**Hand-over note: side drive gearbox with track, for a robotic pool cleaner**

The customer makes drive components for pool equipment and has its own tool room, production lines and hand-assembly benches. A cleaner builder wants one complete side module from it: gearbox, running track and outer cover. It bolts onto a 5.5 kg wall-climbing cleaner and is also sold as a spare. Estimated need: 50,000 a year. Factory cost aim: under €12.

**What it fits (given; positions from the cross shaft's axis)**
- Cross shaft: 10 mm, 40 mm above the pool floor, standing 20 mm out of the flank, with a loose 3 x 16 mm cross pin that must not get lost.
- Flank: a 28 mm locating hole round the shaft. Upright slots 30 mm to each side, centred 40 mm up, take ribs 1.6 mm thick and up to 60 mm long. Both are 3 mm deep.
- Four 4.2 mm thread-forming screws from inside: 108 mm to each side, 36 mm up; 120 mm to each side, 23 mm down.

**What it must do**
- Shaft: 35 to 60 rpm both ways, up to 1 N m running, 3 N m with the track jammed.
- Track: 0.12 to 0.26 m/s over that range; at least 18 N of pull from 1 N m.
- Steering: when the motor reverses, this track must wait for at least 240° of shaft turn, held against 20 N at the floor, then drive the other way.
- Take the cleaner's whole 55 N on one module, also on a step's edge anywhere between the ends of the track.
- At the top, take 100 N pressed toward the flank and 55 N of lift at one end.
- At least 1.5 N of upthrust high up, as trim for climbing.

**Limits**
- 410 mm long, 225 mm high, 80 mm out from the flank, 1.1 kg dry.
- Chlorinated water, sun, sand, leaves and gravel. It may flood, but nothing over 1.5 mm may reach the gears.
- A dealer must be able to change track and gears at a bench with a screwdriver.

# The design

## What the cleaner asks of the drive

The shaft sits 40 mm above the floor. With the wheels on the same level, the tread radius is 40 mm. At 1:1, the speed band wants a pitch circumference between 206 mm (0.12 m/s at 35 rpm) and 260 mm (0.26 m/s at 60 rpm). A drum of 36 mm radius under a 4 mm track gives 232 mm, so no reduction is needed.

One newton metre at the 36.9 mm pitch radius pulls 1/0.0369 = 27 N before losses. The jam gives 81 N. Holding 20 N at the floor takes 20 x 0.0369 = 0.74 N m.

## From the middle to both wheels

The wheels stand 290 mm apart, which makes the track 370 mm long and puts each wheel within 52 mm of two mounting screws. The drive has to bridge 145 mm each way. A toothed belt would need a tensioner and would pack with sand, so I use gears.

- **One intermediate gear a side:** the pitch diameter is 72.5 mm and the teeth reach down to 2 mm above the floor. That leaves no room for a case floor.
- **Three a side:** the pitch diameter is 36 mm, tooth force in a jam rises to 166 N, and the root radius of 16 mm leaves no room for a brake inside the input gear.
- **Two a side:** the steps are 48.3 mm. Module 1.5 with 32 teeth gives a 48 mm pitch diameter and 0.25 mm of backlash.

I take two. All four intermediate gears are the same piece, which serves the cost aim.

If one side takes the whole jam, a tooth carries 3/0.024 = 125 N. Over a 10 mm face the root stress is 125/(10 x 1.5 x 0.36) = 23 MPa, against about 39 MPa allowed for acetal. Each intermediate gear turns on a 6 x 20 mm stainless pin pressed into the chassis. Two meshes load the pin with 250 N, about 5.8 mm from its seat: 1,450 N mm, or 68 MPa in the steel.

The gears lie behind the track, next to the flank. From the outside inward, the depth is 16 mm of cover, 30.5 mm to the back of the track, 1.5 mm of gap, 10 mm of gear, 3 mm to the back of the plate and 9 mm of bosses: 70 mm.

## A track that goes over the top

A flat loop round two wheels would save a drum and two bushes. Its upper ribs, though, would run only 6 mm above the gear tips. The case roof has to fit in there too, so gravel carried in by the track would jam. I lift the track over an idler 115 mm above the wheel axes. The runs then rise at 38°, with open space over the roof.

The path is 892 mm, or 123 ribs at 7.25 mm. Each drum has 32 grooves, as many as the wheel gear has teeth, so both wheels stay in step with the track however they are meshed. There is no tensioner. The TPU track is moulded as a ring 34 mm shorter than its path, and I estimate 22 N of tension.

A step's edge would push the lower run up between the wheels. The floor of the gear case is therefore a slide rail, 0.6 to 0.85 mm above the ribs, with a cheek on either side. Its ends turn up at 25° from 108 mm off the middle, so lifted ribs are led back under it.

## Waiting while the other track turns

The input shaft pushes the input gear through dogs 50° and 12° wide. On reversal it turns 360 − 50 − 12 = 298° before it drives again. Without a brake, the waiting track would be dragged along. A constant friction brake of 0.74 N m would eat most of the 1 N m available for running.

A wrap spring avoids that. Four turns of 1.4 mm wire grip a 25 mm drum on the fixed input bush. The gear's dog lies between the two tangs and pulls the spring tight either way. A finger on the shaft lies outside them and opens it. Running drag is about 0.06 N m. With 25.6 rad of wrap and a friction of 0.12, it holds 0.06 x e^(0.12 x 25.6) = 1.3 N m.

The input shaft is PBT-GF30, for the cross pin's load of about 230 N a side in a jam. Its pin notch is 16.6 mm long and closed at both ends, so the pin can't drop out while the module is on the cleaner. Off it nothing holds the pin, so the builder must be asked for a clip.

## One chassis for every axle

The back plate carries all journals, pin seats, rail and roof. It is PP-GF30, which hardly swells in water, so the gear centres hold. Die-cast aluminium would use up most of the mass margin and corrode in pool water. One block of tool steel sets every centre distance.

Ribs on the plate's back tie each wheel journal to its two mounting bosses. With 55 N under the middle of the track, 27 mm from the journal's root, bending there is about 5 MPa.

Six ball bearings fit for pool water would take a large share of the €12 aim. The wheels and idler run on flanged HDPE bushes instead, which stand still on flats of the journals. Their acetal hubs then never rub on glass fibres. The input bush and the input gear do rub on the glass-filled shaft. Their wear has to be measured before release; a smooth sleeve on the shaft would be the cure.

## Cover, pod and upthrust

The housing and the pod are ASA for the sun. The housing shuts the gear case and its fins keep the gears on their pins. Its pilot props the idler's journal. The pod covers the top of the track and holds two EVA foam floats of about 110 cm³ each, which give 2 x 0.11 x 9.81 = 2.2 N. Its four pegs rest on the cleaner's flank, and two tongues on the back plate hold its floor down.

The tongues alone don't hold the pod outward: a pull of about 45 N on one end could draw it off, and a 55 N cleaner lifted there could fall on someone's foot. So each tongue carries a lug 3 mm thick, and a screw from behind ties the pod's end to it. At 55 N the lug bends to 55 x 6.4/(12 x 3²/6) = 20 MPa. I expect about 22 MPa in the strut under the tongue, against 48, which leaves a margin for jerks.

## Making it at 50,000 a year

That volume pays for a mould for each plastic piece.

- Nearly all of them open along the axles, so ribs and journals are drafted.
- The gears and wheels are gated at three points, to stay round.
- The wheel pin lies along the parting, so its barbs draw straight.
- The pod's two end bosses are 50 mm long. A slit down one side lets the mould back their thin core pins all the way. A slight sink may show where they meet the pod's ends.
- The track needs outer slides for its tread.
- The floats are foamed in a heated mould, and the spring is coiled from wire.
- Gear pins and screws are bought.

The module has no motor, cable or hose.

## Building and servicing it

Everything on the chassis goes on from the front: pins, input bush, spring, input shaft, input gear, inner gears, outer gears, inner bushes, drums, outer bushes and snap pins. Then the track is stretched over the drums and the wheel faces clip on. Housing and pod are joined aside and fixed with six screws from behind, two of them at the pod's ends. For service the order is reversed, with the module off the cleaner.

## Check against the brief

- **Size:** met. 370 mm long (limit 410), 203 mm high (225), 70 mm out from the flank (80).
- **Mass:** met. About 0.9 kg against 1.1 kg, from the drawn volumes.
- **Fit to the cleaner:** open. The drawn spigot, guide ribs, bosses and socket are in the right places, but spigot and ribs fill the whole 3 mm of depth and must be shortened a little. Their draft also makes the ribs 1.65 mm thick at the flank, which must come down to 1.6 mm.
- **Speed:** met, 0.14 to 0.23 m/s.
- **Pull:** to be tested. 27 N before losses, about 22 N expected.
- **Jam at 3 N m:** teeth (23 MPa against 39) and pins (68 against about 200) hold by calculation. The pins' press seats in the plate must still be worked out; to be tested as a whole.
- **Waiting angle:** met. The finger is 34° wide and the tangs stand 50° apart, which leaves 276°, or about 270° after the wire's width, against 240°. The gear's dog has some 33° of room between the tangs, so the track can creep about 20 mm before the brake bites. That stays open: the dog must be wider, or the builder must allow the creep.
- **Holding 20 N:** to be tested. It needs a friction of at least 0.10 in water.
- **55 N on the module or on a step's edge:** to be tested. The wheel journal sees only 7 MPa even with the load at the track's outer edge, but I expect about 35 MPa in the rail against 48, with a higher local peak at a gusset's corner, which must be rounded.
- **100 N and 55 N at the top:** to be tested. By calculation the screwed ends of the pod hold 55 N outward about twice over; the upward lift and the 100 N are still to be calculated. The screwed ends add two screws to undo at service.
- **Upthrust:** met, 2.2 N before the foam's own small weight. Even foam of 0.2 g/cm³ leaves over 1.7 N, against 1.5 N.
- **Nothing over 1.5 mm:** not yet met at the case roof. Slits are 1.2 mm wide and the gaps round the drums 1.2 to 1.3 mm. Behind a drum, 1.2 mm would be too much: a wheel pushed fully outward, through 0.45 mm of play, would open it to 1.65 mm. So the plate's rim stands 0.8 mm off and the case roof 0.9 mm, which leaves 0.8 + 0.45 = 1.25 mm and 0.9 + 0.45 = 1.35 mm even then, though sand may rub there sooner. Tilt in the bushes' 0.25 mm of clearance adds about 0.2 mm, or 1.55 mm at the roof, whose edge must come closer. Sand still passes, and I expect the outer gears to wear first.
- **Water and sun:** to be tested. The plastics are chosen for both, but the spring's 301 stainless may pit in chlorinated water, and the track's tension must last after soaking, since nothing can take up slack.
- **Bench service:** to be tested. The module must come off the cleaner, and a new track must be stretched on by hand. For the outer gears the wheels come off too, and freeing their snap pins from behind with a screwdriver is to be tested.
- **€12:** not costed. Repeated gears, plain bushes, snap fits and the single chassis serve it, but pieces, moulds and assembly must be priced before release.

design.py (build123d, millimetres) builds the pieces and their assembly, and ends with product, the parts list, where each made piece names the folder of its shop programs. Its other words: bodies: what moves as one, the first standing still; joins: how the copies of a body hold; joints: a tree, each at 0 in the pose drawn; flexible: thin and springy; couples: gears, screws, belts and cables; followers: pushed along until they touch; rolls: how it runs on the floor; order: each copy with the way it comes from, and how far; show: about six seconds of the product at work; along: threaded on before the wire is fixed; pushed: stays until it is moved on; part_of: the larger machine; carries: the load of its use; yearly: how many are made in a year; spec: the ratings, loads, sizes and flows of such a product. Part 1 of 2:

FILE: design.py
"""Side drive gearbox of a tracked pool cleaner.

X runs along the track, Y into the cleaner and Z upward; the wheel faces lie at y = 0.
The cleaner's cross shaft turns the input shaft, whose dog drives a row of gears to both wheels.
When the shaft reverses, a wrap spring holds the track until the dog has come round, and the cleaner turns.
The back plate is the chassis and carries every axle; the housing and its pod close it from outside.
"""
from functools import cache
from math import acos, asin, atan2, cos, degrees, hypot, pi, radians, sin, tan

from build123d import *


WALL = 2.2
RELIEF = 0.6  # a show face is so much thinner round the foot of a post, so that it doesn't sink there
DRAFT, BEARING_DRAFT, FREE_DRAFT = 0.5, 0.6, 1  # on ribs and journals; on both faces of a plain bearing; where nothing has to fit
LEAD_IN, ROOT_R = 0.5, 0.6
RUNNING = 0.25
END_PLAY, SNAP_PLAY = 0.3, 0.25  # along an axle, and under a catch
CLEAR_OF_FACE = -17  # what stands on a curved face is drawn from here, and trimmed to it

# Gear train
WHEEL_X, AXLE_Z = 145, 40
MODULE, TEETH, PRESSURE_ANGLE, TOOTH_CHAMFER = 1.5, 32, 20, 0.8
GEAR_STEP = WHEEL_X / 3  # a third of a millimetre over the pitch diameter, for 0.25 of backlash
GEAR_FRONT, GEAR_BACK = 32, 42
GEAR_RIM_R, GEAR_WEB, GEAR_HUB_D, GEAR_RIBS, GEAR_RIB = 19.7, 2, 10.6, 6, 1.3
GEAR_XS = [k * GEAR_STEP for k in (-2, -1, 1, 2)]
PLATE_SEAT = GEAR_BACK + END_PLAY
AXLE_D, AXLE_LONG, AXLE_PRESS, AXLE_PLAY, AXLE_BOSS_D = 6, 20, 0.06, 0.2, 11  # each gear turns on an ISO 2338 6 x 20 pin
KEEPER_THICK, KEEPER_GAP = 0.9, 0.4

# Track and the three drums that carry it
DRUM_R = 36
TRACK_FRONT, TRACK_BACK = 0.5, 30.5
TRACK_THICK, TREAD_DEPTH = 4, 1.5
TRACK_STRETCH = 0.04  # it is moulded as a round ring, 34 mm shorter than its path, and so pulls with about 22 N
TRACK_SEAT_R = DRUM_R - 0.2  # its inside lies on the middle of the drums' draft
TREAD_SECTION = [(TRACK_FRONT, 0.3), (TRACK_FRONT + 1, 0), (TRACK_BACK - 5, 0), (TRACK_BACK, 1)]  # y, and the fall of the tread's shoulders
DRUM_GROOVES = TEETH  # one groove to a tooth, so that the wheels are in step with the track however they are meshed
TRACK_RIBS, LOWER_RUN_RIBS = 123, 40
RIB_FRONT, RIB_BACK, RIB_HIGH, RIB_ROOT, RIB_TIP, RIB_BEVEL = 3.5, 27.9, 4, 3, 1.4, 0.8
RIB_PITCH = 2 * WHEEL_X / LOWER_RUN_RIBS
PITCH_R = DRUM_GROOVES * RIB_PITCH / (2 * pi)
TRACK_LENGTH = TRACK_RIBS * RIB_PITCH
FREE_RING_R = TRACK_LENGTH / (1 + TRACK_STRETCH) / (2 * pi)
RISING_RUN = (TRACK_LENGTH - 2 * pi * PITCH_R) / 2 - WHEEL_X
TRACK_SLOPE = degrees(acos(WHEEL_X / RISING_RUN))
IDLER_Z = AXLE_Z + RISING_RUN * sin(radians(TRACK_SLOPE))
TREAD_PITCHES = 34
TREAD_GROOVE, TREAD_SLANT, TREAD_FLANK = 3.8, 5.4, 35
NOTCH_HALF, FRONT_NOTCH, BACK_NOTCH = 3.1, 16, 11
WHEELS = [(-WHEEL_X, AXLE_Z), (WHEEL_X, AXLE_Z)]
WHEEL_TURNS = [225, 135]
DRUMS = [*WHEELS, (0, IDLER_Z)]
DRUM_FRONT, DRUM_WEB, DRUM_BACK = 3, 28.4, 30.6
DRUM_INSIDE_R, GROOVE_R, GROOVE_FLOOR, GROOVE_FLANK = 29.8, 31.4, 3.2, 11
IDLER_WINDOW_D, IDLER_WINDOW_R = 13, 20.5

# Input and its lost-motion coupling
INPUT_D, INPUT_FRONT, INPUT_BACK, STUB_D = 20, 14, 55, 12
INPUT_FLANGE_R, INPUT_FLANGE, INPUT_SHOULDER = 14.2, 29, 32
SHAFT_BORE, SHAFT_FLUTE, SHAFT_FLUTE_R = 10.4, 2.6, 7.5  # floats on the cleaner's 10 mm cross shaft
NOTCH_WIDE, NOTCH_LONG = 3.2, 16.6  # takes its loose ISO 2338 3 x 16 cross pin, and shuts it in at both ends
DOG_INNER_R, DOG_OUTER_R, SHAFT_DOG_ANGLE, GEAR_DOG_ANGLE = 14.8, 19, 50, 12
TANG_ROOM = 8  # degrees by which the dog's finger stands back from its flanks, so that no tang is pinched
LOST_MOTION = 360 - SHAFT_DOG_ANGLE - GEAR_DOG_ANGLE
INPUT_RECESS, NOSE_GAP = INPUT_SHOULDER - 1, 0.4  # the nose of the brake drum lies in a recess of the flange
BRAKE_D, BRAKE_FRONT, BRAKE_BACK = 25, INPUT_RECESS + 0.2, PLATE_SEAT - 1.2
SPIGOT_D, SPIGOT_TOP, SPIGOT_BORE, SPLINES, SPLINE_WIDE = 28, 57, 23, 6, 3  # the spigot centres the module in the cleaner's flank
SPRING_WIRE, SPRING_TURNS, SPRING_PITCH, SPRING_GRIP = 1.4, 4, 1.75, 0.6  # wound so much smaller than its drum: it slips at 0.06 N m and holds 1.3 N m
TANG_SPREAD, TANG_BEND_R, TANG_TIP_R = 50, 2.8, 18.8
COIL_R = (BRAKE_D + SPRING_WIRE) / 2
TANG_LEAD = degrees(asin(TANG_BEND_R / (COIL_R + TANG_BEND_R)))
COIL_ANGLE = 360 * SPRING_TURNS + TANG_SPREAD - 2 * TANG_LEAD

# Bearings of the wheels and the idler
JOURNAL_BORE, JOURNAL_TIP, JOURNAL_FLAT = 8.4, 11, 0.6
OUTER_JOURNAL_D, INNER_JOURNAL_D, JOURNAL_RING_D = 12.6, 15.6, 16.8
BUSH_LONG, BUSH_WALL, BUSH_FLANGE, BUSH_LIP, BUSH_FIT, HUB_PLAY = 9.5, 1.5, 1.5, 2.2, 0.1, 0.2
OUTER_SEAT, INNER_TIP = JOURNAL_TIP + BUSH_LONG, PLATE_SEAT - BUSH_LONG
OUTER_FLAT_END, INNER_FLAT_END = OUTER_SEAT, INNER_TIP + BUSH_LONG / 2
HUB_FRONT, HUB_BACK = JOURNAL_TIP + BUSH_FLANGE + HUB_PLAY, PLATE_SEAT - BUSH_FLANGE - HUB_PLAY
PIN_SLOT, PIN_LEG, PIN_BARB, PIN_BARB_WIDE, PIN_NOSE = 3.6, 19, 0.7, 4.4, 6.5

# Wheel face
SPOKES = 3
SPOKE_TIP_R, SPOKE_HALF, SPOKE_TAPER, SPOKE_PROUD, SPOKE_BORDER = 34, 14.6, 7.5, 1.5, 4.3
SPOKE_FLOOR, SPOKE_FLOOR_R, SPOKE_WALL, SPOKE_EDGE_R = 5.5, 25, 1.5, 0.8
SPOKE_WAIST_R, SPOKE_CORNER_R = 14, 4.5
RING_R, DISH_DEEP = 28.2, 10.5
FACE_BORE, FACE_BORE_END, KEY_WIDE, KEY_R = 16, 10.4, 2.6, 9.4
PIN_HEAD_D, PIN_HEAD, PIN_CONE, PIN_TIP_D = 14.8, 1.2, 2.5, 4  # the wheel pin's head stands in the bore as a blunt cone
POCKET_R, POCKET_LONG, POCKET_WIDE, POCKET_LIP, POCKET_FLOOR = 18.7, 9.6, 5.6, 0.9, 7.4
HOOK_R, HOOK_THICK, HOOK_WIDE, HOOK_BARB, HOOK_TIP = 17.6, 2, 7, 0.8, 5.2  # the hooks under their heads
HOOK_CATCH, FACE_PILOT_R = POCKET_FLOOR - SNAP_PLAY, DRUM_INSIDE_R - 0.2

# Housing. A crown is: front y, its height, radius upward, radius along the track
FACE_CROWN = (-16, 84, 290, 2500)
SKIRT_Z, SKIRT_X = 5.8, 123.5
ARCH_R, SCOOP_FLOOR = 37.7, 0.6
SCOOP = [(158, 80), (149, 81.7), (130, 85.3), (111, 88.4), (98, 89.3), (88, 87.3), (82.5, 82), (81, 74), (83.5, 60), (89, 45), (97, 32), (108, 18.5), (121.5, 6), (130, 1)]
RECESS_CROWN = (-11.6, 84, 410, None)  # flatter than the face, so that the recess gets shallower toward the skirt's edge
RECESS_Z, RECESS_ARCH, RECESS_TOP_X, RECESS_FOOT_X, RECESS_DEEP, RECESS_BEVEL = 35.7, 2, 72, 99, 3.2, 4
SHOULDER_Z, SHOULDER_R, BAND_DEEP = 114.3, 2600, 1.8
LEDGE_Z, TOWER_FRONT, TOWER_R = 123.2, -3, 34.3  # the tower rises from the ledge into the pod
GUARD_SLOPE = 39
GUARD_CROWN = [(-20, 40.1), (15, 46.9), (50, 49.6)]  # y, and how far the guard lies from the axle
EDGE_R = 1.2
GUARD_TIP, SHUT_OFF, GUARD_TOP_Z = 23, 3, 120.5
GUARD_BACK = [(21.2, 29.5), (21.5, 33.5), (55.5, 40.5), (56.2, 45)]  # along the slope from the axle, and y
LAP_THICK, LAP_TOP, LAP_PLAY = 1, 7, 0.4  # the ribs that enter the gear case
GRIT_GAP, ARCH_STEP = 1.2, 4
TOWER_BOSS_D, TOWER_PILOT_TOP, CHEEK_ANGLE = 19, 19, 90

# Pod. An outline is: lower corner, middle of the end, upper corner, middle of the bottom, middle of the top, corner radii
POD_CROWN = (-14.9, 128, 260, 1500)
PANEL_FADE_X, PANEL_SINK_R = 40, 720  # from here outward the panel curves away below the border
POD_FRONT, POD_BACK, POD_SIDE_WALL = -16, 44, 2
POD_OUTLINE = ((130.2, 126.8), (127.2, 162), (119.6, 194.4), 124.2, 201.2, 9, 15.5)
POD_FLARE_X, POD_FLARE_Z, POD_MIDDLE = 1.062, 1.05, 165  # the back rim is so much longer and higher than the face
BEVEL_TOP_OUTLINE = ((124.6, 133), (121.9, 160), (116.8, 186.6), 130.3, 192.3, 5, 10)
BEVEL_FOOT_OUTLINE = ((113.2, 144.8), (111.3, 160), (106.8, 179.4), 142.1, 185, 3.5, 8)
BEVEL_ABOVE, BEVEL_BELOW = 0.5, 5
POD_OPENING_X, POD_LIP = 112, TOWER_FRONT - 0.6
FLOAT = [(101, 131), (124, 131), (116.5, 186), (22, 193.5)]
FLOAT_FRONT, FLOAT_BACK, FLOAT_CORNER_R = 4, 42, 5
FLOAT_PEGS, FLOAT_STOP = [(106, 148), (96, 175)], (72, 173)
PEG_D, PEG_WALL, PEG_GRIP = 11, 1, 0.8

# Back plate and screws
PLATE_FRONT = 43
PLATE_BACK, PLATE_RIM, RIM_EDGE = PLATE_FRONT + 2, 1.5, DRUM_BACK + 0.8  # so near the drums that a wheel pushed outward still leaves less than 1.5
CASE_R, CASE_EDGE = 31.2, 3.5
RAIL_Z, RAIL_THICK, ROOF_Z, ROOF_THICK = AXLE_Z - CASE_R, 1.6, 69.5, 1.2  # the floor of the gear case is the slide rail of the track's lower run
RAMP_X, CHEEK_RAMP_X, RAMP_ANGLE, RAMP_LONG = 108, 117, 25, 20  # from here rail and cheeks turn up toward the wheels, and lead the track in where a step's edge lifts it
LAP_RAMP_X = RAMP_X - 2 * LAP_PLAY
GUSSETS = [(GEAR_STEP / 2, 16), (112, 7)]  # on the rail, between the gears: x and height
CHEEK_Z, CHEEK_THICK = 6.6, 2  # the cheeks at either side of the rail lead the track's ribs into the wheels
BACK_RIB, WHEEL_RIB, BACK_RIB_TOP = 1.3, 1.9, 53.5
SCREW_D, SCREW_LONG, SCREW_HEAD_D, SCREW_HEAD = 3.5, 16, 6.6, 2.9
PILOT_D, CLEARANCE_D, BOSS_D = 2.8, 4.2, 7
CUP_BORE, CUP_D, CUP_FOOT, CUP_FLOOR = 7.4, 10.4, RAIL_Z + 1.5, RAIL_Z + 2.7
CASE_SCREWS = [(side * 1.5 * GEAR_STEP, z, top) for z, top in ((18, 11), (92, 3)) for side in (-1, 1)]  # x, z and the top of the boss
POD_SCREWS, POD_BOSS_TOP = [(-52, 135), (52, 135)], 3.5
MOUNTS = [(108, 76), (120, 17)]  # beside each wheel, one above its axle and one below
MOUNT_D, MOUNT_PILOT_D, MOUNT_TOP = 9, 3.2, 54  # for 4.2 mm thread-forming screws; the cleaner's flank is taken to lie at their top
GUIDE_X, GUIDE_Z, GUIDE_LONG = 30, 80, 60
TONGUE_X, TONGUE_Z, TONGUE_THICK, TONGUE_ROOT_R = 125, 127.4, 3, 1  # its tip, and its underside, 0.4 over the pod's floor
STRUT_X, STRUT_THICK = POD_OPENING_X - 2, 2
LUG, LUG_THICK = [(114, 129), (128, 129), (133, 133), (133, 141), (123, 141), (114, 132)], 3  # stands on the right tongue
END_SCREW, END_SLIT = (128, 136), 0.8  # holds the pod's right end to the lug: x and z; and the slit in its boss
SLITS, SLIT_LONG = [(14, 11.9), (35, 11.9), (86, 11.9), (24, 67.2), (72, 67.2)], 10  # drains on the floor and vents under the roof, between the gears
MIDDLE_WINDOW = [(-25, 74), (25, 74), (25, 103), (0, 143), (-25, 103)]
SIDE_WINDOWS = [[(35, 74), (63, 74), (63, 133), (18, 168), (18, 135), (35, 107)], [(82, 74), (98, 74), (98, 105), (82, 118)]]


def slope(angle):
    return tan(radians(angle))


def depth(y):
    """The upright plane at y, seen from outside: a positive extrusion comes forward."""
    return Plane.XZ.offset(-y)


def spot(x, z, turn=0):
    """The place of a round piece, turned anticlockwise as seen from outside."""
    return Location((x, 0, z), (0, -turn, 0))


def both_sides(shape):
    return [shape, shape.mirror(Plane.YZ)]


def turned(profile):
    """A body of revolution about Y from (radius, y) corners; a third figure rounds that corner."""
    with BuildPart() as body:
        with BuildSketch() as section:
            with BuildLine():
                Polyline(*[corner[:2] for corner in profile], close=True)
            make_face()
            for r, y, *rounding in profile:
                if rounding:
                    fillet(section.vertices().sort_by_distance((r, y))[0], rounding[0])
        revolve(axis=Axis.Y)
    return body.part


def drawn(length, draft=DRAFT):
    """How far a drafted wall leans over a length."""
    return abs(length) * slope(draft)


def cone(d, tip, root, draft=DRAFT):
    """A drafted pin about Y, d across at its tip."""
    return turned([(0, tip), (d / 2, tip), (d / 2 + drawn(root - tip, draft), root), (0, root)])


def post(d, seat, tip, draft=DRAFT):
    """A drafted journal about Y, d across at its seat, with a lead-in at its tip."""
    r, way = d / 2 - drawn(tip - seat, draft), 1 if tip > seat else -1
    return turned([(0, seat), (d / 2, seat), (r, tip - way * LEAD_IN), (r - LEAD_IN, tip), (0, tip)])


def socket(d, floor, mouth, draft=DRAFT):
    """A drafted hole about Y, d across at its floor, with a lead-in at its mouth."""
    r, way = d / 2 + drawn(mouth - floor, draft), 1 if mouth > floor else -1
    return turned([(0, floor), (d / 2, floor), (r, mouth - way * LEAD_IN), (r + LEAD_IN, mouth), (0, mouth)])


def bore(d, start, end):
    """A hole about Y with a lead-in at each end."""
    r = d / 2
    return turned([(0, start), (r + LEAD_IN, start), (r, start + LEAD_IN), (r, end - LEAD_IN), (r + LEAD_IN, end), (0, end)])


def rod(d, start, end):
    return turned([(0, start), (d / 2, start), (d / 2, end), (0, end)])


def blade(inner, outer, foot, thick, tip, root):
    """A drafted radial rib along +X: from inner to outer at its tip, and out to foot at its root."""
    with BuildPart() as rib:
        for y, reach, wide in ((tip, outer, thick), (root, foot, thick + 2 * drawn(root - tip))):
            with BuildSketch(depth(y)):
                with Locations(((inner + reach) / 2, 0)):
                    Rectangle(abs(reach - inner), wide)
        loft()
    return rib.part


def rib(start, end, thick, tip, root):
    """A drafted rib from one point (x, z) to another."""
    (x0, z0), (x1, z1) = start, end
    long = hypot(x1 - x0, z1 - z0)
    return spot(x0, z0, degrees(atan2(z1 - z0, x1 - x0))) * blade(0, long, long, thick, tip, root)


def ramp(x, section):
    """A section of (y, z) corners that rises from x toward the right wheel."""
    with BuildPart() as body:
        with BuildSketch(Plane.YZ.offset(x)):
            Polygon(*section, align=None)
        extrude(amount=RAMP_LONG, dir=(cos(radians(RAMP_ANGLE)), 0, sin(radians(RAMP_ANGLE))))
    return body.part


def under_ramp(x, z, front, back):
    """All that lies under a ramp from x, whose foot is z high at the front and is drafted toward the back."""
    return ramp(x, [(front, z), (back, z + drawn(back - front)), (back, z - RAMP_LONG), (front, z - RAMP_LONG)])


def sector(inner, outer, angle, y):
    """A sector of a ring about +X."""
    with BuildSketch(depth(y)) as outline:
        Circle(outer)
        Circle(inner, mode=Mode.SUBTRACT)
        Polygon((0, 0), (2 * outer, -2 * outer * slope(angle / 2)), (2 * outer, 2 * outer * slope(angle / 2)), align=None, mode=Mode.INTERSECT)
    return outline.sketch


def around(shape, count, start=0):
    return [spot(0, 0, start + k * 360 / count) * shape for k in range(count)]


def triangle(r, y):
    """The outline that lies r outside the three drum axes."""
    with BuildSketch(depth(y)) as outline:
        Polygon(*DRUMS, align=None)
        offset(amount=r)
    return outline.sketch


# Crowned skins

def crown_y(form, x, z):
    front, level, r_up, r_along = form
    return front + (z - level) ** 2 / (2 * r_up) + (x ** 2 / (2 * r_along) if r_along else 0)


def crown(form, back=0.0, low=-25, high=215, half=175):
    """All that lies behind a face that is curved both ways, set back by so much."""
    front, level, r_up, r_along = form
    up = [(z, (a - level) * (b - level) / (2 * r_up)) for z, a, b in ((low, low, low), ((low + high) / 2, low, high), (high, high, high))]
    along = [(x, way * half ** 2 / (2 * r_along) if r_along else 0) for x, way in ((-half, 1), (0, -1), (half, 1))]
    face = Face.make_bezier_surface([[(x, front + back + sag + bow, z) for z, sag in up] for x, bow in along])
    return Solid.extrude(face, (0, 130, 0))


def draped(outline, y_at):
    """An outline laid on a curved face."""
    edges = []
    for edge in outline.wire().order_edges():
        points = [edge @ (k / 6) for k in range(7)]
        edges.append(Edge.make_spline([Vector(p.X, y_at(p.X, p.Z), p.Z) for p in points], parameters=list(range(7))))
    return Wire(edges)


def bevelled(top, foot, form, above, below):
    """The cutter of a recess in a crowned face: its bevel runs from the outline top, above the face, to foot, below it."""
    return Solid.make_loft([draped(top, lambda x, z: -30), draped(top, lambda x, z: crown_y(form, x, z) - above),
                            draped(foot, lambda x, z: crown_y(form, x, z) + below), draped(foot, lambda x, z: 20)], ruled=True)


# Housing

def scoop(inset):
    """The hollow that sweeps inward from the right wheel arch, lofted through sections on the wheel's radii."""
    sections = []
    for x, z in SCOOP:
        way, reach, start = atan2(z - AXLE_Z, x - WHEEL_X), hypot(x - WHEEL_X, z - AXLE_Z) + 0.4, ARCH_R - 3
        rim = min(crown_y(FACE_CROWN, x, z) - 0.3, SCOOP_FLOOR - 2)
        corners = [(start, SCOOP_FLOOR), (start + (reach - start) * 0.65, rim + (SCOOP_FLOOR - rim) * 0.6), (reach, rim), (reach + 2, -30), (start - 2, -30)]
        points = [Vector(WHEEL_X + (r + 0.9 * inset) * cos(way), y + 0.85 * inset, AXLE_Z + (r + 0.9 * inset) * sin(way)) for r, y in corners]
        sections.append(Wire([Edge.make_bezier(*points[:3]), *[Edge.make_line(a, b) for a, b in zip(points[2:], points[3:] + points[:1])]]))
    return Solid.make_loft(sections)


def recess_outline(inset):
    lean = (RECESS_FOOT_X - RECESS_TOP_X) / (RECESS_Z - SKIRT_Z)
    top, low = RECESS_Z - inset, SKIRT_Z - 12
    x_top = RECESS_TOP_X + inset * (lean - hypot(1, lean))
    x_low = x_top + (top - low) * lean
    with BuildSketch(Plane.XZ) as outline:
        with BuildLine():
            ThreePointArc((x_top, top), (0, top + RECESS_ARCH), (-x_top, top))
            Polyline((-x_top, top), (-x_low, low), (x_low, low), (x_top, top))
        make_face()
        fillet(outline.vertices().group_by(Axis.Y)[-1], 9 - inset)
    return outline.sketch


def above_line(z, y, lean):
    """All that lies above a line that dips to z in the middle; the step that it cuts rises toward the back by lean."""
    with BuildPart() as body:
        for at in (-30, 10):
            low = z + (at - y) * slope(lean)
            rise = 200 ** 2 / (2 * SHOULDER_R)
            with BuildSketch(depth(at)):
                with BuildLine():
                    ThreePointArc((-200, low + rise), (0, low), (200, low + rise))
                    Polyline((200, low + rise), (200, 230), (-200, 230), (-200, low + rise))
                make_face()
        loft(ruled=True)
    return body.part


@cache
def housing_front(inset):
    """All that lies behind the housing's face, or behind a face inset from it."""
    with BuildPart() as body:
        add(crown(FACE_CROWN, inset, high=LEDGE_Z + 8))
        recess = bevelled(recess_outline(-RECESS_BEVEL / 4), recess_outline(RECESS_BEVEL * 1.25), FACE_CROWN, RECESS_DEEP / 4, RECESS_DEEP * 1.25)
        add(Pos(0, inset, 0) * recess - crown(RECESS_CROWN, inset), mode=Mode.SUBTRACT)
        add(above_line(SHOULDER_Z - 0.9 * inset, crown_y(FACE_CROWN, 0, SHOULDER_Z), 15) - crown(FACE_CROWN, BAND_DEEP + inset), mode=Mode.SUBTRACT)
        add(above_line(LEDGE_Z - inset, TOWER_FRONT, 1), mode=Mode.SUBTRACT)
        with BuildSketch(depth(TOWER_FRONT + inset)):
            with Locations((0, SHOULDER_Z)):
                Rectangle(2 * WHEEL_X, 100, align=(Align.CENTER, Align.MIN))
        extrude(amount=-100)
        add(both_sides(scoop(inset)), mode=Mode.SUBTRACT)
    return body.part


def guard_plane():
    """At the right axle: x up the guard's slope, y into the cleaner, z square to the guard."""
    a = radians(GUARD_SLOPE)
    return Plane((WHEEL_X, 0, AXLE_Z), x_dir=(-cos(a), 0, sin(a)), z_dir=(-sin(a), 0, -cos(a)))


def roof(inset):
    """All that lies under the two guards, which flare toward the back."""
    guard = guard_plane()
    arc = [(y, out - inset) for y, out in GUARD_CROWN]
    with BuildPart() as body:
        with BuildSketch(Plane(guard.origin, x_dir=guard.y_dir, z_dir=-guard.x_dir)):
            with BuildLine():
                ThreePointArc(*arc)
                Polyline(arc[2], (arc[2][0], -300), (arc[0][0], -300), arc[0])
            make_face()
        extrude(amount=300, both=True)
        mirror(about=Plane.YZ, mode=Mode.INTERSECT)
    return body.part


def behind_guards():
    """All that lies behind the guards' stepped back edges."""
    (_, low), (_, high) = GUARD_BACK[0], GUARD_BACK[-1]
    with BuildPart() as body:
        with BuildSketch(guard_plane()) as edge:
            Polygon((-100, low), *GUARD_BACK, (80, high), (80, 130), (-100, 130), align=None)
            fillet(edge.vertices().sort_by_distance(GUARD_BACK[1])[0], 3)
            fillet(edge.vertices().sort_by_distance(GUARD_BACK[3])[0], 1.5)
        extrude(amount=100, both=True)
        mirror(about=Plane.YZ)
        with Locations((0, high, 0)):
            Box(600, 140 - high, 600, align=(Align.CENTER, Align.MIN, Align.CENTER))
    return body.part


def housing_trims():
    """The cutters that give the housing its outline."""
    with BuildPart() as ends:
        with BuildSketch(guard_plane()):
            Polygon((-80, -40), (GUARD_TIP + 40 * slope(SHUT_OFF), -40), (GUARD_TIP - 60 * slope(SHUT_OFF), 60), (-80, 60), align=None)
        extrude(amount=-70)
        with BuildSketch(depth(60)) as arch:
            Polygon((0, -60), (240, -60), (240, AXLE_Z), (SKIRT_X, AXLE_Z), (SKIRT_X, SKIRT_Z), (0, SKIRT_Z), align=None)
            fillet(arch.vertices().sort_by_distance((SKIRT_X, SKIRT_Z))[0], 2.5)
            with Locations(WHEELS[1]):
                Circle(ARCH_R)
        extrude(amount=100)
        mirror(about=Plane.YZ)
    with BuildPart() as top:
        behind_band = crown_y(FACE_CROWN, POD_OPENING_X, LEDGE_Z) + BAND_DEEP + WALL + 1
        with BuildSketch(Plane.YZ):
            Polygon((behind_band, GUARD_TOP_Z), (70, GUARD_TOP_Z - 70 * slope(1)), (70, 260), (behind_band, 260), align=None)
        extrude(amount=200, both=True)
        extrude(triangle(TOWER_R, 80), amount=100, mode=Mode.SUBTRACT)
    return [ends.part, top.part, behind_guards()]


def case_span():
    """The height between the rail and the roof of the gear case, less the play of the laps."""
    return RAIL_Z + drawn(RIM_EDGE - CASE_EDGE) + RAIL_THICK + LAP_PLAY, ROOF_Z - ROOF_THICK / 2 - LAP_PLAY


def in_case(section):
    """The part of a ring about the right wheel that lies between the rail and the roof."""
    low, high = case_span()
    with BuildPart() as arc:
        add(spot(*WHEELS[1]) * turned(section))
        add(rib((0, (low + high) / 2), (WHEEL_X, (low + high) / 2), high - low - 0.8, DRUM_BACK + 1, -5), mode=Mode.INTERSECT)
        add(under_ramp(LAP_RAMP_X, low, -5, DRUM_BACK + 1), mode=Mode.SUBTRACT)
    return arc.part


def arch_wall():
    """The end of the gear case. Behind the wheel's face it steps in, close round the drum."""
    r, root = DRUM_R + GRIT_GAP, -4
    return in_case([(ARCH_R - 0.1, root), (ARCH_R - 0.1, ARCH_STEP), (r - drawn(DRUM_BACK - ARCH_STEP, BEARING_DRAFT), ARCH_STEP), (r, DRUM_BACK),
                    (r + LAP_THICK, DRUM_BACK), (r + LAP_THICK + drawn(DRUM_BACK - root, FREE_DRAFT), root)])


def case_laps():
    """At the right of the middle: the ribs inside the rail and the roof, the rail's front cheek, and the wall round the drum."""
    low, high = case_span()
    with BuildPart() as laps:
        add(rib((0, high - LAP_THICK / 2), (WHEEL_X, high - LAP_THICK / 2), LAP_THICK, LAP_TOP, CLEAR_OF_FACE))
        for z, end, top in ((low, LAP_RAMP_X, LAP_TOP), (CHEEK_Z, CHEEK_RAMP_X, DRUM_FRONT)):
            lean = drawn(top - CLEAR_OF_FACE)
            add(rib((0, z + LAP_THICK / 2), (end, z + LAP_THICK / 2), LAP_THICK, top, CLEAR_OF_FACE))
            add(ramp(end, [(top, z), (top, z + LAP_THICK), (CLEAR_OF_FACE, z + LAP_THICK + lean), (CLEAR_OF_FACE, z - lean)]))
        add(spot(*WHEELS[1]) * cone(2 * ARCH_R + LAP_THICK, CLEAR_OF_FACE, LAP_TOP), mode=Mode.SUBTRACT)
        add(arch_wall())
    return laps.part


def keeper(r, hub_front):
    """Three thin fins, whose ends keep a gear and its axle, or a float, in place."""
    with BuildPart() as fins:
        add(around(blade(0, r, r + 1.5, KEEPER_THICK, hub_front - KEEPER_GAP, CLEAR_OF_FACE), 3, 90))
    return fins.part


def screw_boss(top):
    with BuildPart() as boss:
        add(cone(BOSS_D, top, CLEAR_OF_FACE))
        add(socket(PILOT_D - 2 * drawn(top - SCREW_LONG / 2 - CLEAR_OF_FACE), CLEAR_OF_FACE, top), mode=Mode.SUBTRACT)
    return boss.part


def relief(d):
    """The cutter that thins a skin round the foot of a post d across."""
    return cone(d + 3, CLEAR_OF_FACE, LAP_TOP, FREE_DRAFT)


def tower_pockets(grown=0.0):
    """What is cored from the front of the tower: its boss and pilot, and the cups for the pod's bosses."""
    seat = JOURNAL_TIP - HUB_PLAY - WALL
    pockets = [spot(*DRUMS[2]) * (cone(TOWER_BOSS_D - 3.6 + 2 * grown, seat + grown, -5) + cone(JOURNAL_BORE - 4 + 2 * grown, TOWER_PILOT_TOP - WALL + grown, 0))]
    return pockets + [spot(*at) * cone(BOSS_D + 0.8 + 2 * grown, POD_BOSS_TOP + grown, -5) for at in POD_SCREWS]


@cache
def make_housing():
    keepers = [(0, STUB_D / 2 + WALL, INPUT_FRONT), *[(x, GEAR_HUB_D / 2, GEAR_FRONT) for x in GEAR_XS]]
    with BuildPart() as housing:
        # Shell: crowned face with its scoops, recess and band, between the two guards
        add(housing_front(0) & roof(0))
        face = housing.faces().sort_by_distance((0, FACE_CROWN[0], FACE_CROWN[1]))[0]
        fillet(face.edges().filter_by(lambda e: e.length > 30 and abs(e.center().X) > 75 and e.center().Z > RECESS_Z + 15), EDGE_R)
        add(housing_front(WALL) & roof(WALL), mode=Mode.SUBTRACT)
        for cutter in housing_trims():
            add(cutter, mode=Mode.SUBTRACT)
        # Keepers for the gears and screw bosses, each in its relief, and the laps of the gear case
        reliefs = [spot(x, AXLE_Z) * relief(2 * r + 2) for x, r, _ in keepers] + [spot(x, z) * relief(BOSS_D) for x, z, _ in CASE_SCREWS]
        add([cutter & housing_front(WALL - RELIEF) for cutter in reliefs], mode=Mode.SUBTRACT)
        inside = [spot(x, AXLE_Z) * keeper(r, front) for x, r, front in keepers]
        inside += [spot(x, z) * screw_boss(top) for x, z, top in CASE_SCREWS]
        inside += both_sides(case_laps())
        add([feature & housing_front(WALL / 2) for feature in inside])
        # On the tower inside the pod: the boss whose pilot props the idler's journal, a cheek for the track, and the cups that the pod is screwed to
        seat, root = JOURNAL_TIP - HUB_PLAY, TOWER_FRONT + 1
        with Locations(spot(*DRUMS[2], 90)):
            add(cone(TOWER_BOSS_D, seat, root))
            add(post(JOURNAL_BORE - 0.2, seat, TOWER_PILOT_TOP))
            add(extrude(sector(TOWER_R - 2, TOWER_R - 0.4, CHEEK_ANGLE, root), amount=root - DRUM_FRONT + 2 * END_PLAY, taper=FREE_DRAFT, mode=Mode.PRIVATE))
        with Locations(*[spot(*at) for at in POD_SCREWS]):
            add(cone(BOSS_D + 4.4, POD_BOSS_TOP + WALL, root))
            add(bore(CLEARANCE_D, 0, POD_BOSS_TOP + WALL), mode=Mode.SUBTRACT)
        add(tower_pockets(), mode=Mode.SUBTRACT)
    return housing.part


# Pod

def pod_outline(outline, y=0.0, inset=0.0):
    (x0, z0), (x1, z1), (x2, z2), bottom, top, r_low, r_high = outline
    x0, x1, x2, z0, z2 = x0 - inset, x1 - inset, x2 - inset, z0 + inset, z2 - inset
    with BuildSketch(depth(y)) as sketch:
        with BuildLine():
            ThreePointArc((-x0, z0), (0, bottom + inset), (x0, z0))
            ThreePointArc((x0, z0), (x1, z1), (x2, z2))
            ThreePointArc((x2, z2), (0, top - inset), (-x2, z2))
            ThreePointArc((-x2, z2), (-x1, z1), (-x0, z0))
        make_face()
        fillet(sketch.vertices().group_by(Axis.Y)[-1], r_high - inset)
        fillet(sketch.vertices().filter_by(lambda v: abs(v.Y - z0) < 0.01 and abs(abs(v.X) - x0) < 0.01), r_low - inset)
    return sketch.sketch


def pod_sides(inset):
    """The pod's four sides, flaring from the face to the back rim."""
    front = pod_outline(POD_OUTLINE, POD_FRONT, inset).wire()
    flare = Matrix([[POD_FLARE_X, 0, 0, 0], [0, 1, 0, POD_BACK - POD_FRONT], [0, 0, POD_FLARE_Z, POD_MIDDLE * (1 - POD_FLARE_Z)]])
    return Solid.make_loft([front.transform_geometry(Matrix()), front.transform_geometry(flare)], ruled=True)


def panel_recess():
    """The bevelled recess at the pod's right end, which fades out toward the middle."""
    front, level, r_up, r_along = POD_CROWN
    r = 1 / (1 / r_along + 1 / PANEL_SINK_R)
    apex = PANEL_FADE_X * r / PANEL_SINK_R
    floor = (front + PANEL_FADE_X ** 2 / (2 * (r_along + PANEL_SINK_R)) - 0.04, level, r_up, r)
    with BuildPart() as recess:
        add(bevelled(pod_outline(BEVEL_TOP_OUTLINE), pod_outline(BEVEL_FOOT_OUTLINE), POD_CROWN, BEVEL_ABOVE, BEVEL_BELOW))
        split(bisect_by=Plane.YZ.offset(PANEL_FADE_X))
        add(Pos(apex, 0, 0) * crown(floor, low=110, half=110), mode=Mode.SUBTRACT)
    return recess.part


@cache
def pod_body(inset):
    """The pod as a solid, or what lies so far inside its skin."""
    with BuildPart() as body:
        add(pod_sides(inset * POD_SIDE_WALL / WALL))
        add(crown(POD_CROWN, inset, low=110), mode=Mode.INTERSECT)
        add(both_sides(Pos(0, inset, 0) * panel_recess()), mode=Mode.SUBTRACT)
    return body.part


def pod_opening():
    """The gap in the pod's floor for the tower and the track."""
    with BuildPart() as opening:
        with BuildSketch(Plane.XY.offset(LEDGE_Z - 8)):
            x = POD_OPENING_X
            Polygon((-x, POD_LIP), (x, POD_LIP), (x + 1, POD_BACK + 5), (-x - 1, POD_BACK + 5), align=None)
        extrude(amount=14)
    return opening.part


def float_peg():
    """The foam grips its taper; its tip props the pod's end on the cleaner's flank, which shuts the float in."""
    with BuildPart() as peg:
        add(cone(PEG_D, MOUNT_TOP, CLEAR_OF_FACE))
        add(cone(PEG_D - 2 * PEG_WALL - 2 * drawn(MOUNT_TOP - CLEAR_OF_FACE), CLEAR_OF_FACE, MOUNT_TOP), mode=Mode.SUBTRACT)
    return peg.part


def end_boss():
    """The long screw boss at the pod's right end. It is slit toward the middle, so that the mould backs its thin core pin all the way."""
    with BuildPart() as boss:
        add(screw_boss(PLATE_FRONT))
        add(spot(0, 0, 180) * blade(0, BOSS_D, BOSS_D, END_SLIT, CLEAR_OF_FACE - 1, PLATE_FRONT + 1), mode=Mode.SUBTRACT)
    return boss.part


@cache
def make_pod():
    with BuildPart() as pod:
        add(pod_body(0))
        sides = pod.faces().filter_by(lambda f: f.bounding_box().max.Y > POD_BACK - 1)
        fillet(sides.edges().filter_by(lambda e: e.bounding_box().max.Y < POD_BACK - 1), EDGE_R)
        add(pod_body(WALL), mode=Mode.SUBTRACT)
        add(pod_opening(), mode=Mode.SUBTRACT)
        # Screw bosses, the spigot that enters the tower's boss, and pegs and stops for the floats, each in its relief but for the two end bosses
        pegs = [(side * x, z) for x, z in FLOAT_PEGS for side in (-1, 1)]
        spigot_d, spigot_top = TOWER_BOSS_D - 4, JOURNAL_TIP - HUB_PLAY - WALL - 0.5
        reliefs = [spot(*DRUMS[2]) * relief(spigot_d), *[spot(*at) * relief(BOSS_D) for at in POD_SCREWS], *[spot(*at) * relief(PEG_D + 1) for at in pegs]]
        reliefs += both_sides(spot(*FLOAT_STOP) * relief(10))
        add([cutter & pod_body(WALL - RELIEF) for cutter in reliefs], mode=Mode.SUBTRACT)
        inside = [spot(*DRUMS[2]) * (cone(spigot_d, spigot_top, CLEAR_OF_FACE) - cone(spigot_d - 2.6, CLEAR_OF_FACE, spigot_top))]
        inside += [spot(*at) * screw_boss(POD_BOSS_TOP) for at in POD_SCREWS]
        inside += both_sides(spot(*END_SCREW) * end_boss())
        inside += [spot(*at) * float_peg() for at in pegs]
        inside += both_sides(spot(*FLOAT_STOP) * keeper(4, FLOAT_FRONT + KEEPER_GAP))
        room = pod_body(WALL / 2) + extrude(pod_outline(POD_OUTLINE, POD_BACK), amount=POD_BACK - MOUNT_TOP - 1, mode=Mode.PRIVATE)
        add([feature & room for feature in inside])
    return pod.part


@cache
def make_float():
    """Trims the cleaner for climbing; the same either way round."""
    half = (FLOAT_BACK - FLOAT_FRONT) / 2
    with BuildPart() as block:
        with BuildSketch(Plane.XZ) as outline:
            Polygon(*FLOAT, align=None)
            fillet(outline.vertices(), FLOAT_CORNER_R)
        extrude(amount=half, taper=1.5)
        chamfer(block.edges().group_by(Axis.Y)[0], 1.5)
        with Locations(*[spot(*at) for at in FLOAT_PEGS]):
            add(socket(PEG_D + 2 * drawn(MOUNT_TOP - FLOAT_FRONT - half) - PEG_GRIP, 0, -half), mode=Mode.SUBTRACT)
        mirror(about=Plane.XZ)
    return block.part


# Back plate

def flat_cutter(d, end):
    """Cuts the flat on the side of a journal d across, from its end forward."""
    x = d / 2 - JOURNAL_FLAT
    with BuildPart() as cutter:
        with BuildSketch():
            Polygon((x - drawn(end), 0), (d, 0), (d, end), (x, end), align=None)
        extrude(amount=d, both=True)
    return cutter.part


def journal():
    """Carries a wheel or the idler on two bushes, which its flats keep from turning. Behind the plate it goes on as the hub of the ribs."""
    r, shoulder_r = INNER_JOURNAL_D / 2, INNER_JOURNAL_D / 2 + BUSH_WALL + BUSH_LIP
    with BuildPart() as body:
        add(post(OUTER_JOURNAL_D, OUTER_SEAT, JOURNAL_TIP))
        add(turned([(0, OUTER_SEAT), (r - 0.8, OUTER_SEAT), (r - drawn(BUSH_LONG), INNER_TIP), (r, PLATE_SEAT, ROOT_R), (shoulder_r, PLATE_SEAT), (shoulder_r + 2, PLATE_FRONT + 1), (0, PLATE_FRONT + 1)]))
        add([flat_cutter(OUTER_JOURNAL_D, OUTER_FLAT_END), flat_cutter(INNER_JOURNAL_D, INNER_FLAT_END)], mode=Mode.SUBTRACT)
        add(cone(JOURNAL_RING_D, BACK_RIB_TOP, PLATE_FRONT + 1))
    return body.part


def journal_bore():
    """Takes the wheel pin, whose barbs catch on the step at the plate's back."""
    r, ring_r = JOURNAL_BORE / 2, JOURNAL_RING_D / 2 - 2
    return turned([(0, JOURNAL_TIP), (r + LEAD_IN, JOURNAL_TIP), (r, JOURNAL_TIP + 3 * LEAD_IN), (r + drawn(PLATE_BACK - JOURNAL_TIP), PLATE_BACK),
                   (ring_r, PLATE_BACK), (ring_r + drawn(BACK_RIB_TOP - PLATE_BACK), BACK_RIB_TOP), (0, BACK_RIB_TOP)])


def splined_seat(play, end):
    """The tail of the input bush, or its seat in the spigot."""
    r = (SPIGOT_BORE + play) / 2
    with BuildPart() as seat:
        add(cone(2 * (r - drawn(end - PLATE_SEAT)), end, PLATE_SEAT))
        add(around(blade(r - 2, r + 0.6, r + 0.8, SPLINE_WIDE + play - 2 * drawn(end - PLATE_SEAT), end, PLATE_SEAT), SPLINES))
    return seat.part


def rail_faces():
    """The corners (y, z) of the slide rail's underside, from its front edge to the cheek, and of its top, from the plate to the front edge."""
    edge_z, root = RAIL_Z + drawn(RIM_EDGE - CASE_EDGE), PLATE_FRONT + 1
    return ([(CASE_EDGE, edge_z + LEAD_IN), (CASE_EDGE + LEAD_IN, edge_z), (DRUM_WEB, RAIL_Z)],
            [(root, edge_z + RAIL_THICK + drawn(root - CASE_EDGE)), (CASE_EDGE + LEAD_IN, edge_z + RAIL_THICK), (CASE_EDGE, edge_z + RAIL_THICK - LEAD_IN / 2)])


def ramp_notch(grown=0.0):
    """What is cored from the back under the rail's right end; a wall round the drum leads down again to the rim."""
    front = DRUM_WEB + CHEEK_THICK - grown
    notch = under_ramp(RAMP_X, RAIL_Z - drawn(RIM_EDGE - front) + grown, front, PLATE_BACK + 1)
    return notch - spot(*WHEELS[1]) * cone(2 * (DRUM_R + GRIT_GAP + RAIL_THICK - grown), PLATE_BACK + 2, DRUM_WEB)


def case_walls():
    """The slide rail with its cheek, and the roof; both end close round the wheels' drums."""
    under, top = rail_faces()
    root, cheek_back = PLATE_FRONT + 1, DRUM_WEB + CHEEK_THICK
    clear_d = 2 * (DRUM_R + GRIT_GAP)
    with BuildPart() as walls:
        with BuildSketch(Plane.YZ):
            Polygon(*under, (DRUM_WEB + LEAD_IN, CHEEK_Z), (cheek_back, CHEEK_Z), (cheek_back, RAIL_Z), (RIM_EDGE, RAIL_Z), (RIM_EDGE, RAIL_Z + 1), (root, RAIL_Z + 1), *top, align=None)
        extrude(amount=WHEEL_X, both=True)
        # Both ends turn up, the cheek's later than the rail's
        add(both_sides(split(ramp(RAMP_X, [*top, (CASE_EDGE, 0), (root, 0)]), Plane.XY.offset(RAIL_Z + 1), mode=Mode.PRIVATE)))
        add(both_sides(ramp(RAMP_X, [*under, (DRUM_WEB, 0), (CASE_EDGE, 0)])), mode=Mode.SUBTRACT)
        add(both_sides(ramp(CHEEK_RAMP_X, [(DRUM_WEB, CHEEK_Z), (cheek_back, CHEEK_Z), (cheek_back, 0), (DRUM_WEB, 0)])), mode=Mode.SUBTRACT)
        add([spot(*at) * cone(clear_d - 2 * drawn(root - DRUM_BACK), root, 0) for at in WHEELS], mode=Mode.SUBTRACT)
        with BuildPart():
            add(rib((-WHEEL_X - CASE_R, ROOF_Z), (WHEEL_X + CASE_R, ROOF_Z), ROOF_THICK, CASE_EDGE, root))
            extrude(triangle(CASE_R - PLATE_RIM / 2, root), amount=root, mode=Mode.INTERSECT)
            add([spot(*at) * cone(clear_d, RIM_EDGE + 0.1, 0) for at in WHEELS], mode=Mode.SUBTRACT)
    return walls.part


def screw_cup(d, z, floor, tip, root):
    """The cup of a case screw at height z, d across at its tip. Those just over the rail are U-shaped, and reach down to floor."""
    with BuildPart() as cup:
        with BuildSketch(depth(tip)):
            Circle(d / 2)
            if z < AXLE_Z:
                Rectangle(d, z - floor, align=(Align.CENTER, Align.MAX))
        extrude(amount=tip - root, taper=-DRAFT)
    return cup.part


def back_ribs():
    """The ribs behind the plate at the right of the middle: they tie the journal to both mounting bosses, and stiffen the gear axles and the idler's journal."""
    root, top, reach = PLATE_FRONT + 1, BACK_RIB_TOP - 0.4, CASE_R - 1
    upper, lower = MOUNTS
    outer_axle = (GEAR_XS[-1], AXLE_Z)
    ties = [(upper, lower), (outer_axle, (0, AXLE_Z)), (DRUMS[2], (GUIDE_X, GUIDE_Z + GUIDE_LONG / 2 - 6))]
    fans = [(WHEELS[1], (-85, 80)), *[((x, AXLE_Z), (-90, 90)) for x in GEAR_XS[2:]]]
    with BuildPart() as ribs:
        add([rib(WHEELS[1], end, WHEEL_RIB, top, root) for end in (upper, lower, outer_axle)])
        add([rib(start, end, BACK_RIB, top, root) for start, end in ties])
        add([spot(*at, turn) * blade(0, reach / 2, reach, BACK_RIB, top - 0.4, root) for at, turns in fans for turn in turns])
        # The guide rib enters a slot in the cleaner's flank, and keeps the module from turning about its spigot
        add([spot(GUIDE_X, GUIDE_Z, turn) * blade(0, GUIDE_LONG / 2 - 4, GUIDE_LONG / 2, 1.6, SPIGOT_TOP, root) for turn in (-90, 90)])
    return ribs.part


def pod_tongue():
    """Reaches over the floor of the pod's right end, and keeps the pod from being lifted or tipped outward. A strut ties it down to the rim."""
    with BuildPart() as tongue:
        with BuildSketch(depth(RIM_EDGE)):
            with Locations((0, TONGUE_Z)):
                Rectangle(TONGUE_X, TONGUE_THICK, align=Align.MIN)
            with Locations((STRUT_X, TONGUE_Z)):
                Rectangle(STRUT_THICK, TONGUE_Z - ROOF_Z, align=(Align.CENTER, Align.MAX))
        extrude(amount=PLATE_BACK - RIM_EDGE, dir=(0, 1, 0), taper=DRAFT)
        extrude(triangle(CASE_R - PLATE_RIM / 2, PLATE_BACK), amount=PLATE_BACK, mode=Mode.SUBTRACT)
    return tongue.part


def pod_lug():
    """Stands on the right tongue. The pod's end is screwed to it, so that it can't be drawn outward."""
    with BuildPart() as lug:
        with BuildSketch(depth(PLATE_FRONT)):
            Polygon(*LUG, align=None)
        extrude(amount=LUG_THICK, dir=(0, 1, 0), taper=DRAFT)
        add(spot(*END_SCREW) * bore(CLEARANCE_D, PLATE_FRONT, PLATE_FRONT + LUG_THICK), mode=Mode.SUBTRACT)
    return lug.part

@cache
def make_back_plate():
    root = PLATE_FRONT + 1
    mounts = [spot(side * x, z) for x, z in MOUNTS for side in (-1, 1)]
    with BuildPart() as plate:
        extrude(triangle(CASE_R, RIM_EDGE), amount=PLATE_BACK - RIM_EDGE, dir=(0, 1, 0), taper=DRAFT)
        extrude(triangle(CASE_R - PLATE_RIM, RIM_EDGE), amount=PLATE_FRONT - RIM_EDGE, dir=(0, 1, 0), taper=DRAFT, mode=Mode.SUBTRACT)
        fillet(plate.edges().filter_by_position(Axis.Y, PLATE_FRONT - 0.01, PLATE_FRONT + 0.01), ROOT_R)
        # Tongues that hold the pod down, rounded at their roots
        add(both_sides(pod_tongue()))
        corners = plate.edges().filter_by_position(Axis.Y, RIM_EDGE + 1, PLATE_FRONT - 1).filter_by_position(Axis.Z, ROOF_Z, TONGUE_Z + TONGUE_THICK)
        fillet(corners.filter_by(lambda e: abs(e.center().X) < STRUT_X + STRUT_THICK), TONGUE_ROOT_R)
        add(both_sides(pod_lug()))
        # Slits for water and air, and windows above the gear case
        with BuildSketch(depth(PLATE_BACK)) as openings:
            for window in (MIDDLE_WINDOW, *SIDE_WINDOWS, *[[(-x, z) for x, z in corners[::-1]] for corners in SIDE_WINDOWS]):
                Polygon(*window, align=None)
            fillet(openings.vertices(), 4)
            with Locations(*[(side * x, z) for x, z in SLITS for side in (-1, 1)]):
                SlotOverall(SLIT_LONG, GRIT_GAP)
        extrude(amount=PLATE_BACK - PLATE_FRONT, mode=Mode.SUBTRACT)
        # Rail and roof; gussets and the lower screw cups back the rail
        add(case_walls())
        add(both_sides(ramp_notch()), mode=Mode.SUBTRACT)
        for x, high in GUSSETS:
            rise = max(x - RAMP_X, 0) * slope(RAMP_ANGLE)
            add([spot(side * x, RAIL_Z + 1 + rise, 90) * blade(0, 3, high - rise, ROOF_THICK, LAP_TOP + 1, root) for side in (-1, 1)])
        add(both_sides(back_ribs()))
        # Journals
        with Locations(*[spot(*at) for at in DRUMS]):
            add(journal())
            add(journal_bore(), mode=Mode.SUBTRACT)
        # Spigot, with the seat of the input bush
        with Locations(spot(0, AXLE_Z)):
            add(post(SPIGOT_D, root, SPIGOT_TOP))
            add(cone(SPIGOT_D, PLATE_SEAT, root, 30))
            add(splined_seat(BUSH_FIT, SPIGOT_TOP), mode=Mode.SUBTRACT)
        # Bosses for the gear axles, each vented through its floor
        with Locations(*[spot(x, AXLE_Z) for x in GEAR_XS]):
            floor, r = GEAR_FRONT + AXLE_LONG, (AXLE_D - AXLE_PRESS) / 2
            add(cone(AXLE_BOSS_D, floor + 1.5, root))
            add(cone(AXLE_BOSS_D, PLATE_SEAT, root, 30))
            add(turned([(0, PLATE_SEAT), (r + LEAD_IN, PLATE_SEAT), (r, PLATE_SEAT + LEAD_IN), (r, floor), (1.5, floor), (1.5, MOUNT_TOP), (0, MOUNT_TOP)]), mode=Mode.SUBTRACT)
        # Deep cups for the four case screws
        for x, z, top in CASE_SCREWS:
            with Locations(spot(x, z)):
                add(screw_cup(CUP_D, z, CUP_FOOT, top, root))
                add(screw_cup(CUP_BORE, z, CUP_FLOOR, top + WALL, PLATE_BACK), mode=Mode.SUBTRACT)
                add(rod(CLEARANCE_D, top, root), mode=Mode.SUBTRACT)
        # Bosses for the cleaner's mounting screws
        with Locations(*mounts):
            add(cone(MOUNT_D, MOUNT_TOP, root))
            add(bore(MOUNT_PILOT_D, PLATE_FRONT, MOUNT_TOP), mode=Mode.SUBTRACT)
    return plate.part


# Gears

def toothed_rim(front, ends=((GEAR_FRONT, -1), (GEAR_BACK, 1))):
    """Involute teeth with round roots, drafted toward the back and chamfered at the ends that slide into mesh, on a rim."""
    pitch_r = MODULE * TEETH / 2
    base_r, tip_r, root_r = pitch_r * cos(radians(PRESSURE_ANGLE)), pitch_r + MODULE, pitch_r - 1.25 * MODULE
    involute = lambda r: tan(acos(base_r / r)) - acos(base_r / r)
    half = lambda r: pi / (2 * TEETH) + involute(pitch_r) - involute(r)
    polar = lambda r, a: (r * cos(a), r * sin(a))
    flank = [pitch_r - 0.8 * MODULE, pitch_r, tip_r]
    with BuildPart() as rim:
        with BuildSketch(depth(front)):
            with BuildLine():
                for k in range(TEETH):
                    a, step = 2 * pi * k / TEETH, 2 * pi / TEETH
                    ThreePointArc(*[polar(r, a - half(r)) for r in flank])
                    Line(polar(tip_r, a - half(tip_r)), polar(tip_r, a + half(tip_r)))
                    ThreePointArc(*[polar(r, a + half(r)) for r in flank[::-1]])
                    ThreePointArc(polar(flank[0], a + half(flank[0])), polar(root_r, a + step / 2), polar(flank[0], a + step - half(flank[0])))
            make_face()
        extrude(amount=front - GEAR_BACK, taper=DRAFT)
        for end, way in ends:
            add(turned([(tip_r - TOOTH_CHAMFER - 1, end + way), (tip_r + 1, end + way), (tip_r + 1, end - way * (TOOTH_CHAMFER + 1))]), mode=Mode.SUBTRACT)
    return rim.part


def gear_hollow(floor, mouth):
    """The ring that is cored out between a gear's hub and rim."""
    lean = drawn(mouth - floor, FREE_DRAFT)
    return turned([(GEAR_HUB_D / 2 + lean, floor, ROOT_R), (GEAR_RIM_R - lean, floor, ROOT_R), (GEAR_RIM_R, mouth), (GEAR_HUB_D / 2, mouth)])


@cache
def make_gear():
    middle = (GEAR_FRONT + GEAR_BACK) / 2
    with BuildPart() as gear:
        add(toothed_rim(GEAR_FRONT))
        for way, face in ((-1, GEAR_FRONT), (1, GEAR_BACK)):
            add(gear_hollow(middle + way * GEAR_WEB / 2, face), mode=Mode.SUBTRACT)
            add(around(blade(GEAR_HUB_D / 2 - 1, GEAR_RIM_R + 1, GEAR_RIM_R + 1, GEAR_RIB, face - way, middle), GEAR_RIBS))
        add(bore(AXLE_D + AXLE_PLAY, GEAR_FRONT, GEAR_BACK), mode=Mode.SUBTRACT)
    return gear.part


@cache
def make_gear_axle():
    """Parallel pin ISO 2338, 6 x 20, A4 stainless."""
    with BuildPart() as pin:
        Cylinder(AXLE_D / 2, AXLE_LONG, align=(Align.CENTER, Align.CENTER, Align.MIN))
        chamfer(pin.edges().filter_by(GeomType.CIRCLE), AXLE_D / 10)
    return pin.part


@cache
def make_input_gear():
    """A cup over the brake. It turns on the input shaft's stub."""
    floor, skirt_r = INPUT_FLANGE - HUB_PLAY, GEAR_RIM_R + GEAR_WEB
    with BuildPart() as gear:
        add(toothed_rim(GEAR_FRONT))
        add(cone(2 * skirt_r, floor - GEAR_WEB, GEAR_FRONT, FREE_DRAFT))
        add(cone(STUB_D + 2 * GEAR_WEB, INPUT_FRONT, floor, FREE_DRAFT))
        add(turned([(0, floor), (GEAR_RIM_R - drawn(GEAR_BACK - floor, FREE_DRAFT), floor, ROOT_R / 2), (GEAR_RIM_R, GEAR_BACK), (0, GEAR_BACK)]), mode=Mode.SUBTRACT)
        # The dog that the input shaft pushes, from either side; driven from the track, it pulls the brake spring tight
        extrude(sector(DOG_INNER_R, GEAR_RIM_R + 1, GEAR_DOG_ANGLE, floor), amount=GEAR_BACK - floor, dir=(0, 1, 0), taper=DRAFT)
        add(socket(STUB_D + HUB_PLAY - 2 * drawn(floor - INPUT_FRONT, BEARING_DRAFT), INPUT_FRONT, floor, BEARING_DRAFT), mode=Mode.SUBTRACT)
    return gear.part


@cache
def make_input_shaft():
    with BuildPart() as shaft:
        add(cone(2 * INPUT_FLANGE_R, INPUT_FLANGE, INPUT_SHOULDER))
        # Recess for the nose of the brake drum; its rim keeps the spring on the drum
        add(cone(BRAKE_D + 2 * NOSE_GAP, INPUT_RECESS, INPUT_SHOULDER), mode=Mode.SUBTRACT)
        add(post(STUB_D, INPUT_FLANGE, INPUT_FRONT, BEARING_DRAFT))
        add(post(INPUT_D, INPUT_RECESS, INPUT_BACK))
        add(cone(STUB_D - 2 * WALL, INPUT_FLANGE, INPUT_FRONT), mode=Mode.SUBTRACT)
        # Socket for the cross shaft, the closed notch for its pin, square to the gate and its weld line, and flutes that core the wall between
        with BuildSketch(depth(INPUT_SHOULDER)):
            RectangleRounded(NOTCH_LONG - 2 * drawn(INPUT_BACK - INPUT_SHOULDER), NOTCH_WIDE - drawn(INPUT_BACK - INPUT_SHOULDER), ROOT_R, rotation=90)
            for turn in (-30, 30):
                SlotOverall(2 * SHAFT_FLUTE_R, SHAFT_FLUTE, rotation=turn)
        extrude(amount=INPUT_SHOULDER - INPUT_BACK, taper=-DRAFT, mode=Mode.SUBTRACT)
        add(socket(SHAFT_BORE - drawn(INPUT_BACK - INPUT_SHOULDER), INPUT_SHOULDER, INPUT_BACK), mode=Mode.SUBTRACT)
        # The dog drives the gear; the finger on it reaches over the brake spring, and opens it by a tang first
        extrude(sector(INPUT_FLANGE_R - 1, DOG_OUTER_R, SHAFT_DOG_ANGLE, INPUT_SHOULDER), amount=INPUT_SHOULDER - INPUT_FLANGE, dir=(0, -1, 0), taper=DRAFT)
        extrude(sector(DOG_INNER_R, DOG_OUTER_R, SHAFT_DOG_ANGLE - 2 * TANG_ROOM, INPUT_SHOULDER), amount=GEAR_BACK - INPUT_SHOULDER, dir=(0, 1, 0), taper=DRAFT)
    return shaft.part


@cache
def make_input_bush():
    """Bearing of the input shaft. Its splines hold it in the back plate, and its front is the drum of the brake spring."""
    with BuildPart() as bush:
        add(post(BRAKE_D + drawn(PLATE_SEAT - BRAKE_FRONT, BEARING_DRAFT), PLATE_SEAT, BRAKE_FRONT, BEARING_DRAFT))
        # The collar keeps the spring's rear tang within reach of the dog and the finger
        add(cone(BRAKE_D + 2 * SPRING_WIRE, BRAKE_BACK, PLATE_SEAT))
        add(splined_seat(0, MOUNT_TOP))
        add(socket(INPUT_D + RUNNING - 2 * drawn(MOUNT_TOP - BRAKE_FRONT), MOUNT_TOP, BRAKE_FRONT), mode=Mode.SUBTRACT)
    return bush.part


def spring_path():
    """The middle of the brake spring's wire, about Z: a tang, the coil, a tang."""
    coil = Edge.make_helix(SPRING_PITCH, SPRING_PITCH * COIL_ANGLE / 360, COIL_R)
    quarters = 4 * SPRING_TURNS
    edges = [coil.trim(k / quarters, (k + 1) / quarters) for k in range(quarters)]
    for end, way in ((0, -1), (1, 1)):
        foot, onward = coil @ end, (coil % end) * way
        outward = Vector(foot.X, foot.Y, 0).normalized()
        along = outward * cos(radians(TANG_LEAD)) + onward * sin(radians(TANG_LEAD))
        knee, tip = (foot + along * r - outward * COIL_R for r in (TANG_BEND_R / slope(TANG_LEAD), TANG_TIP_R))
        edges += [Edge.make_tangent_arc(foot, onward, knee), Edge.make_line(knee, tip)]
    return Wire(edges)


@cache
def make_brake_spring():
    """Wrap spring on the input bush: the gear's dog between its tangs pulls it tight either way, the shaft's finger outside them opens it."""
    path = spring_path()
    with BuildPart() as spring:
        with BuildSketch(Plane(path @ 0, z_dir=path % 0)):
            Circle(SPRING_WIRE / 2)
        sweep(path=path)
    return spring.part
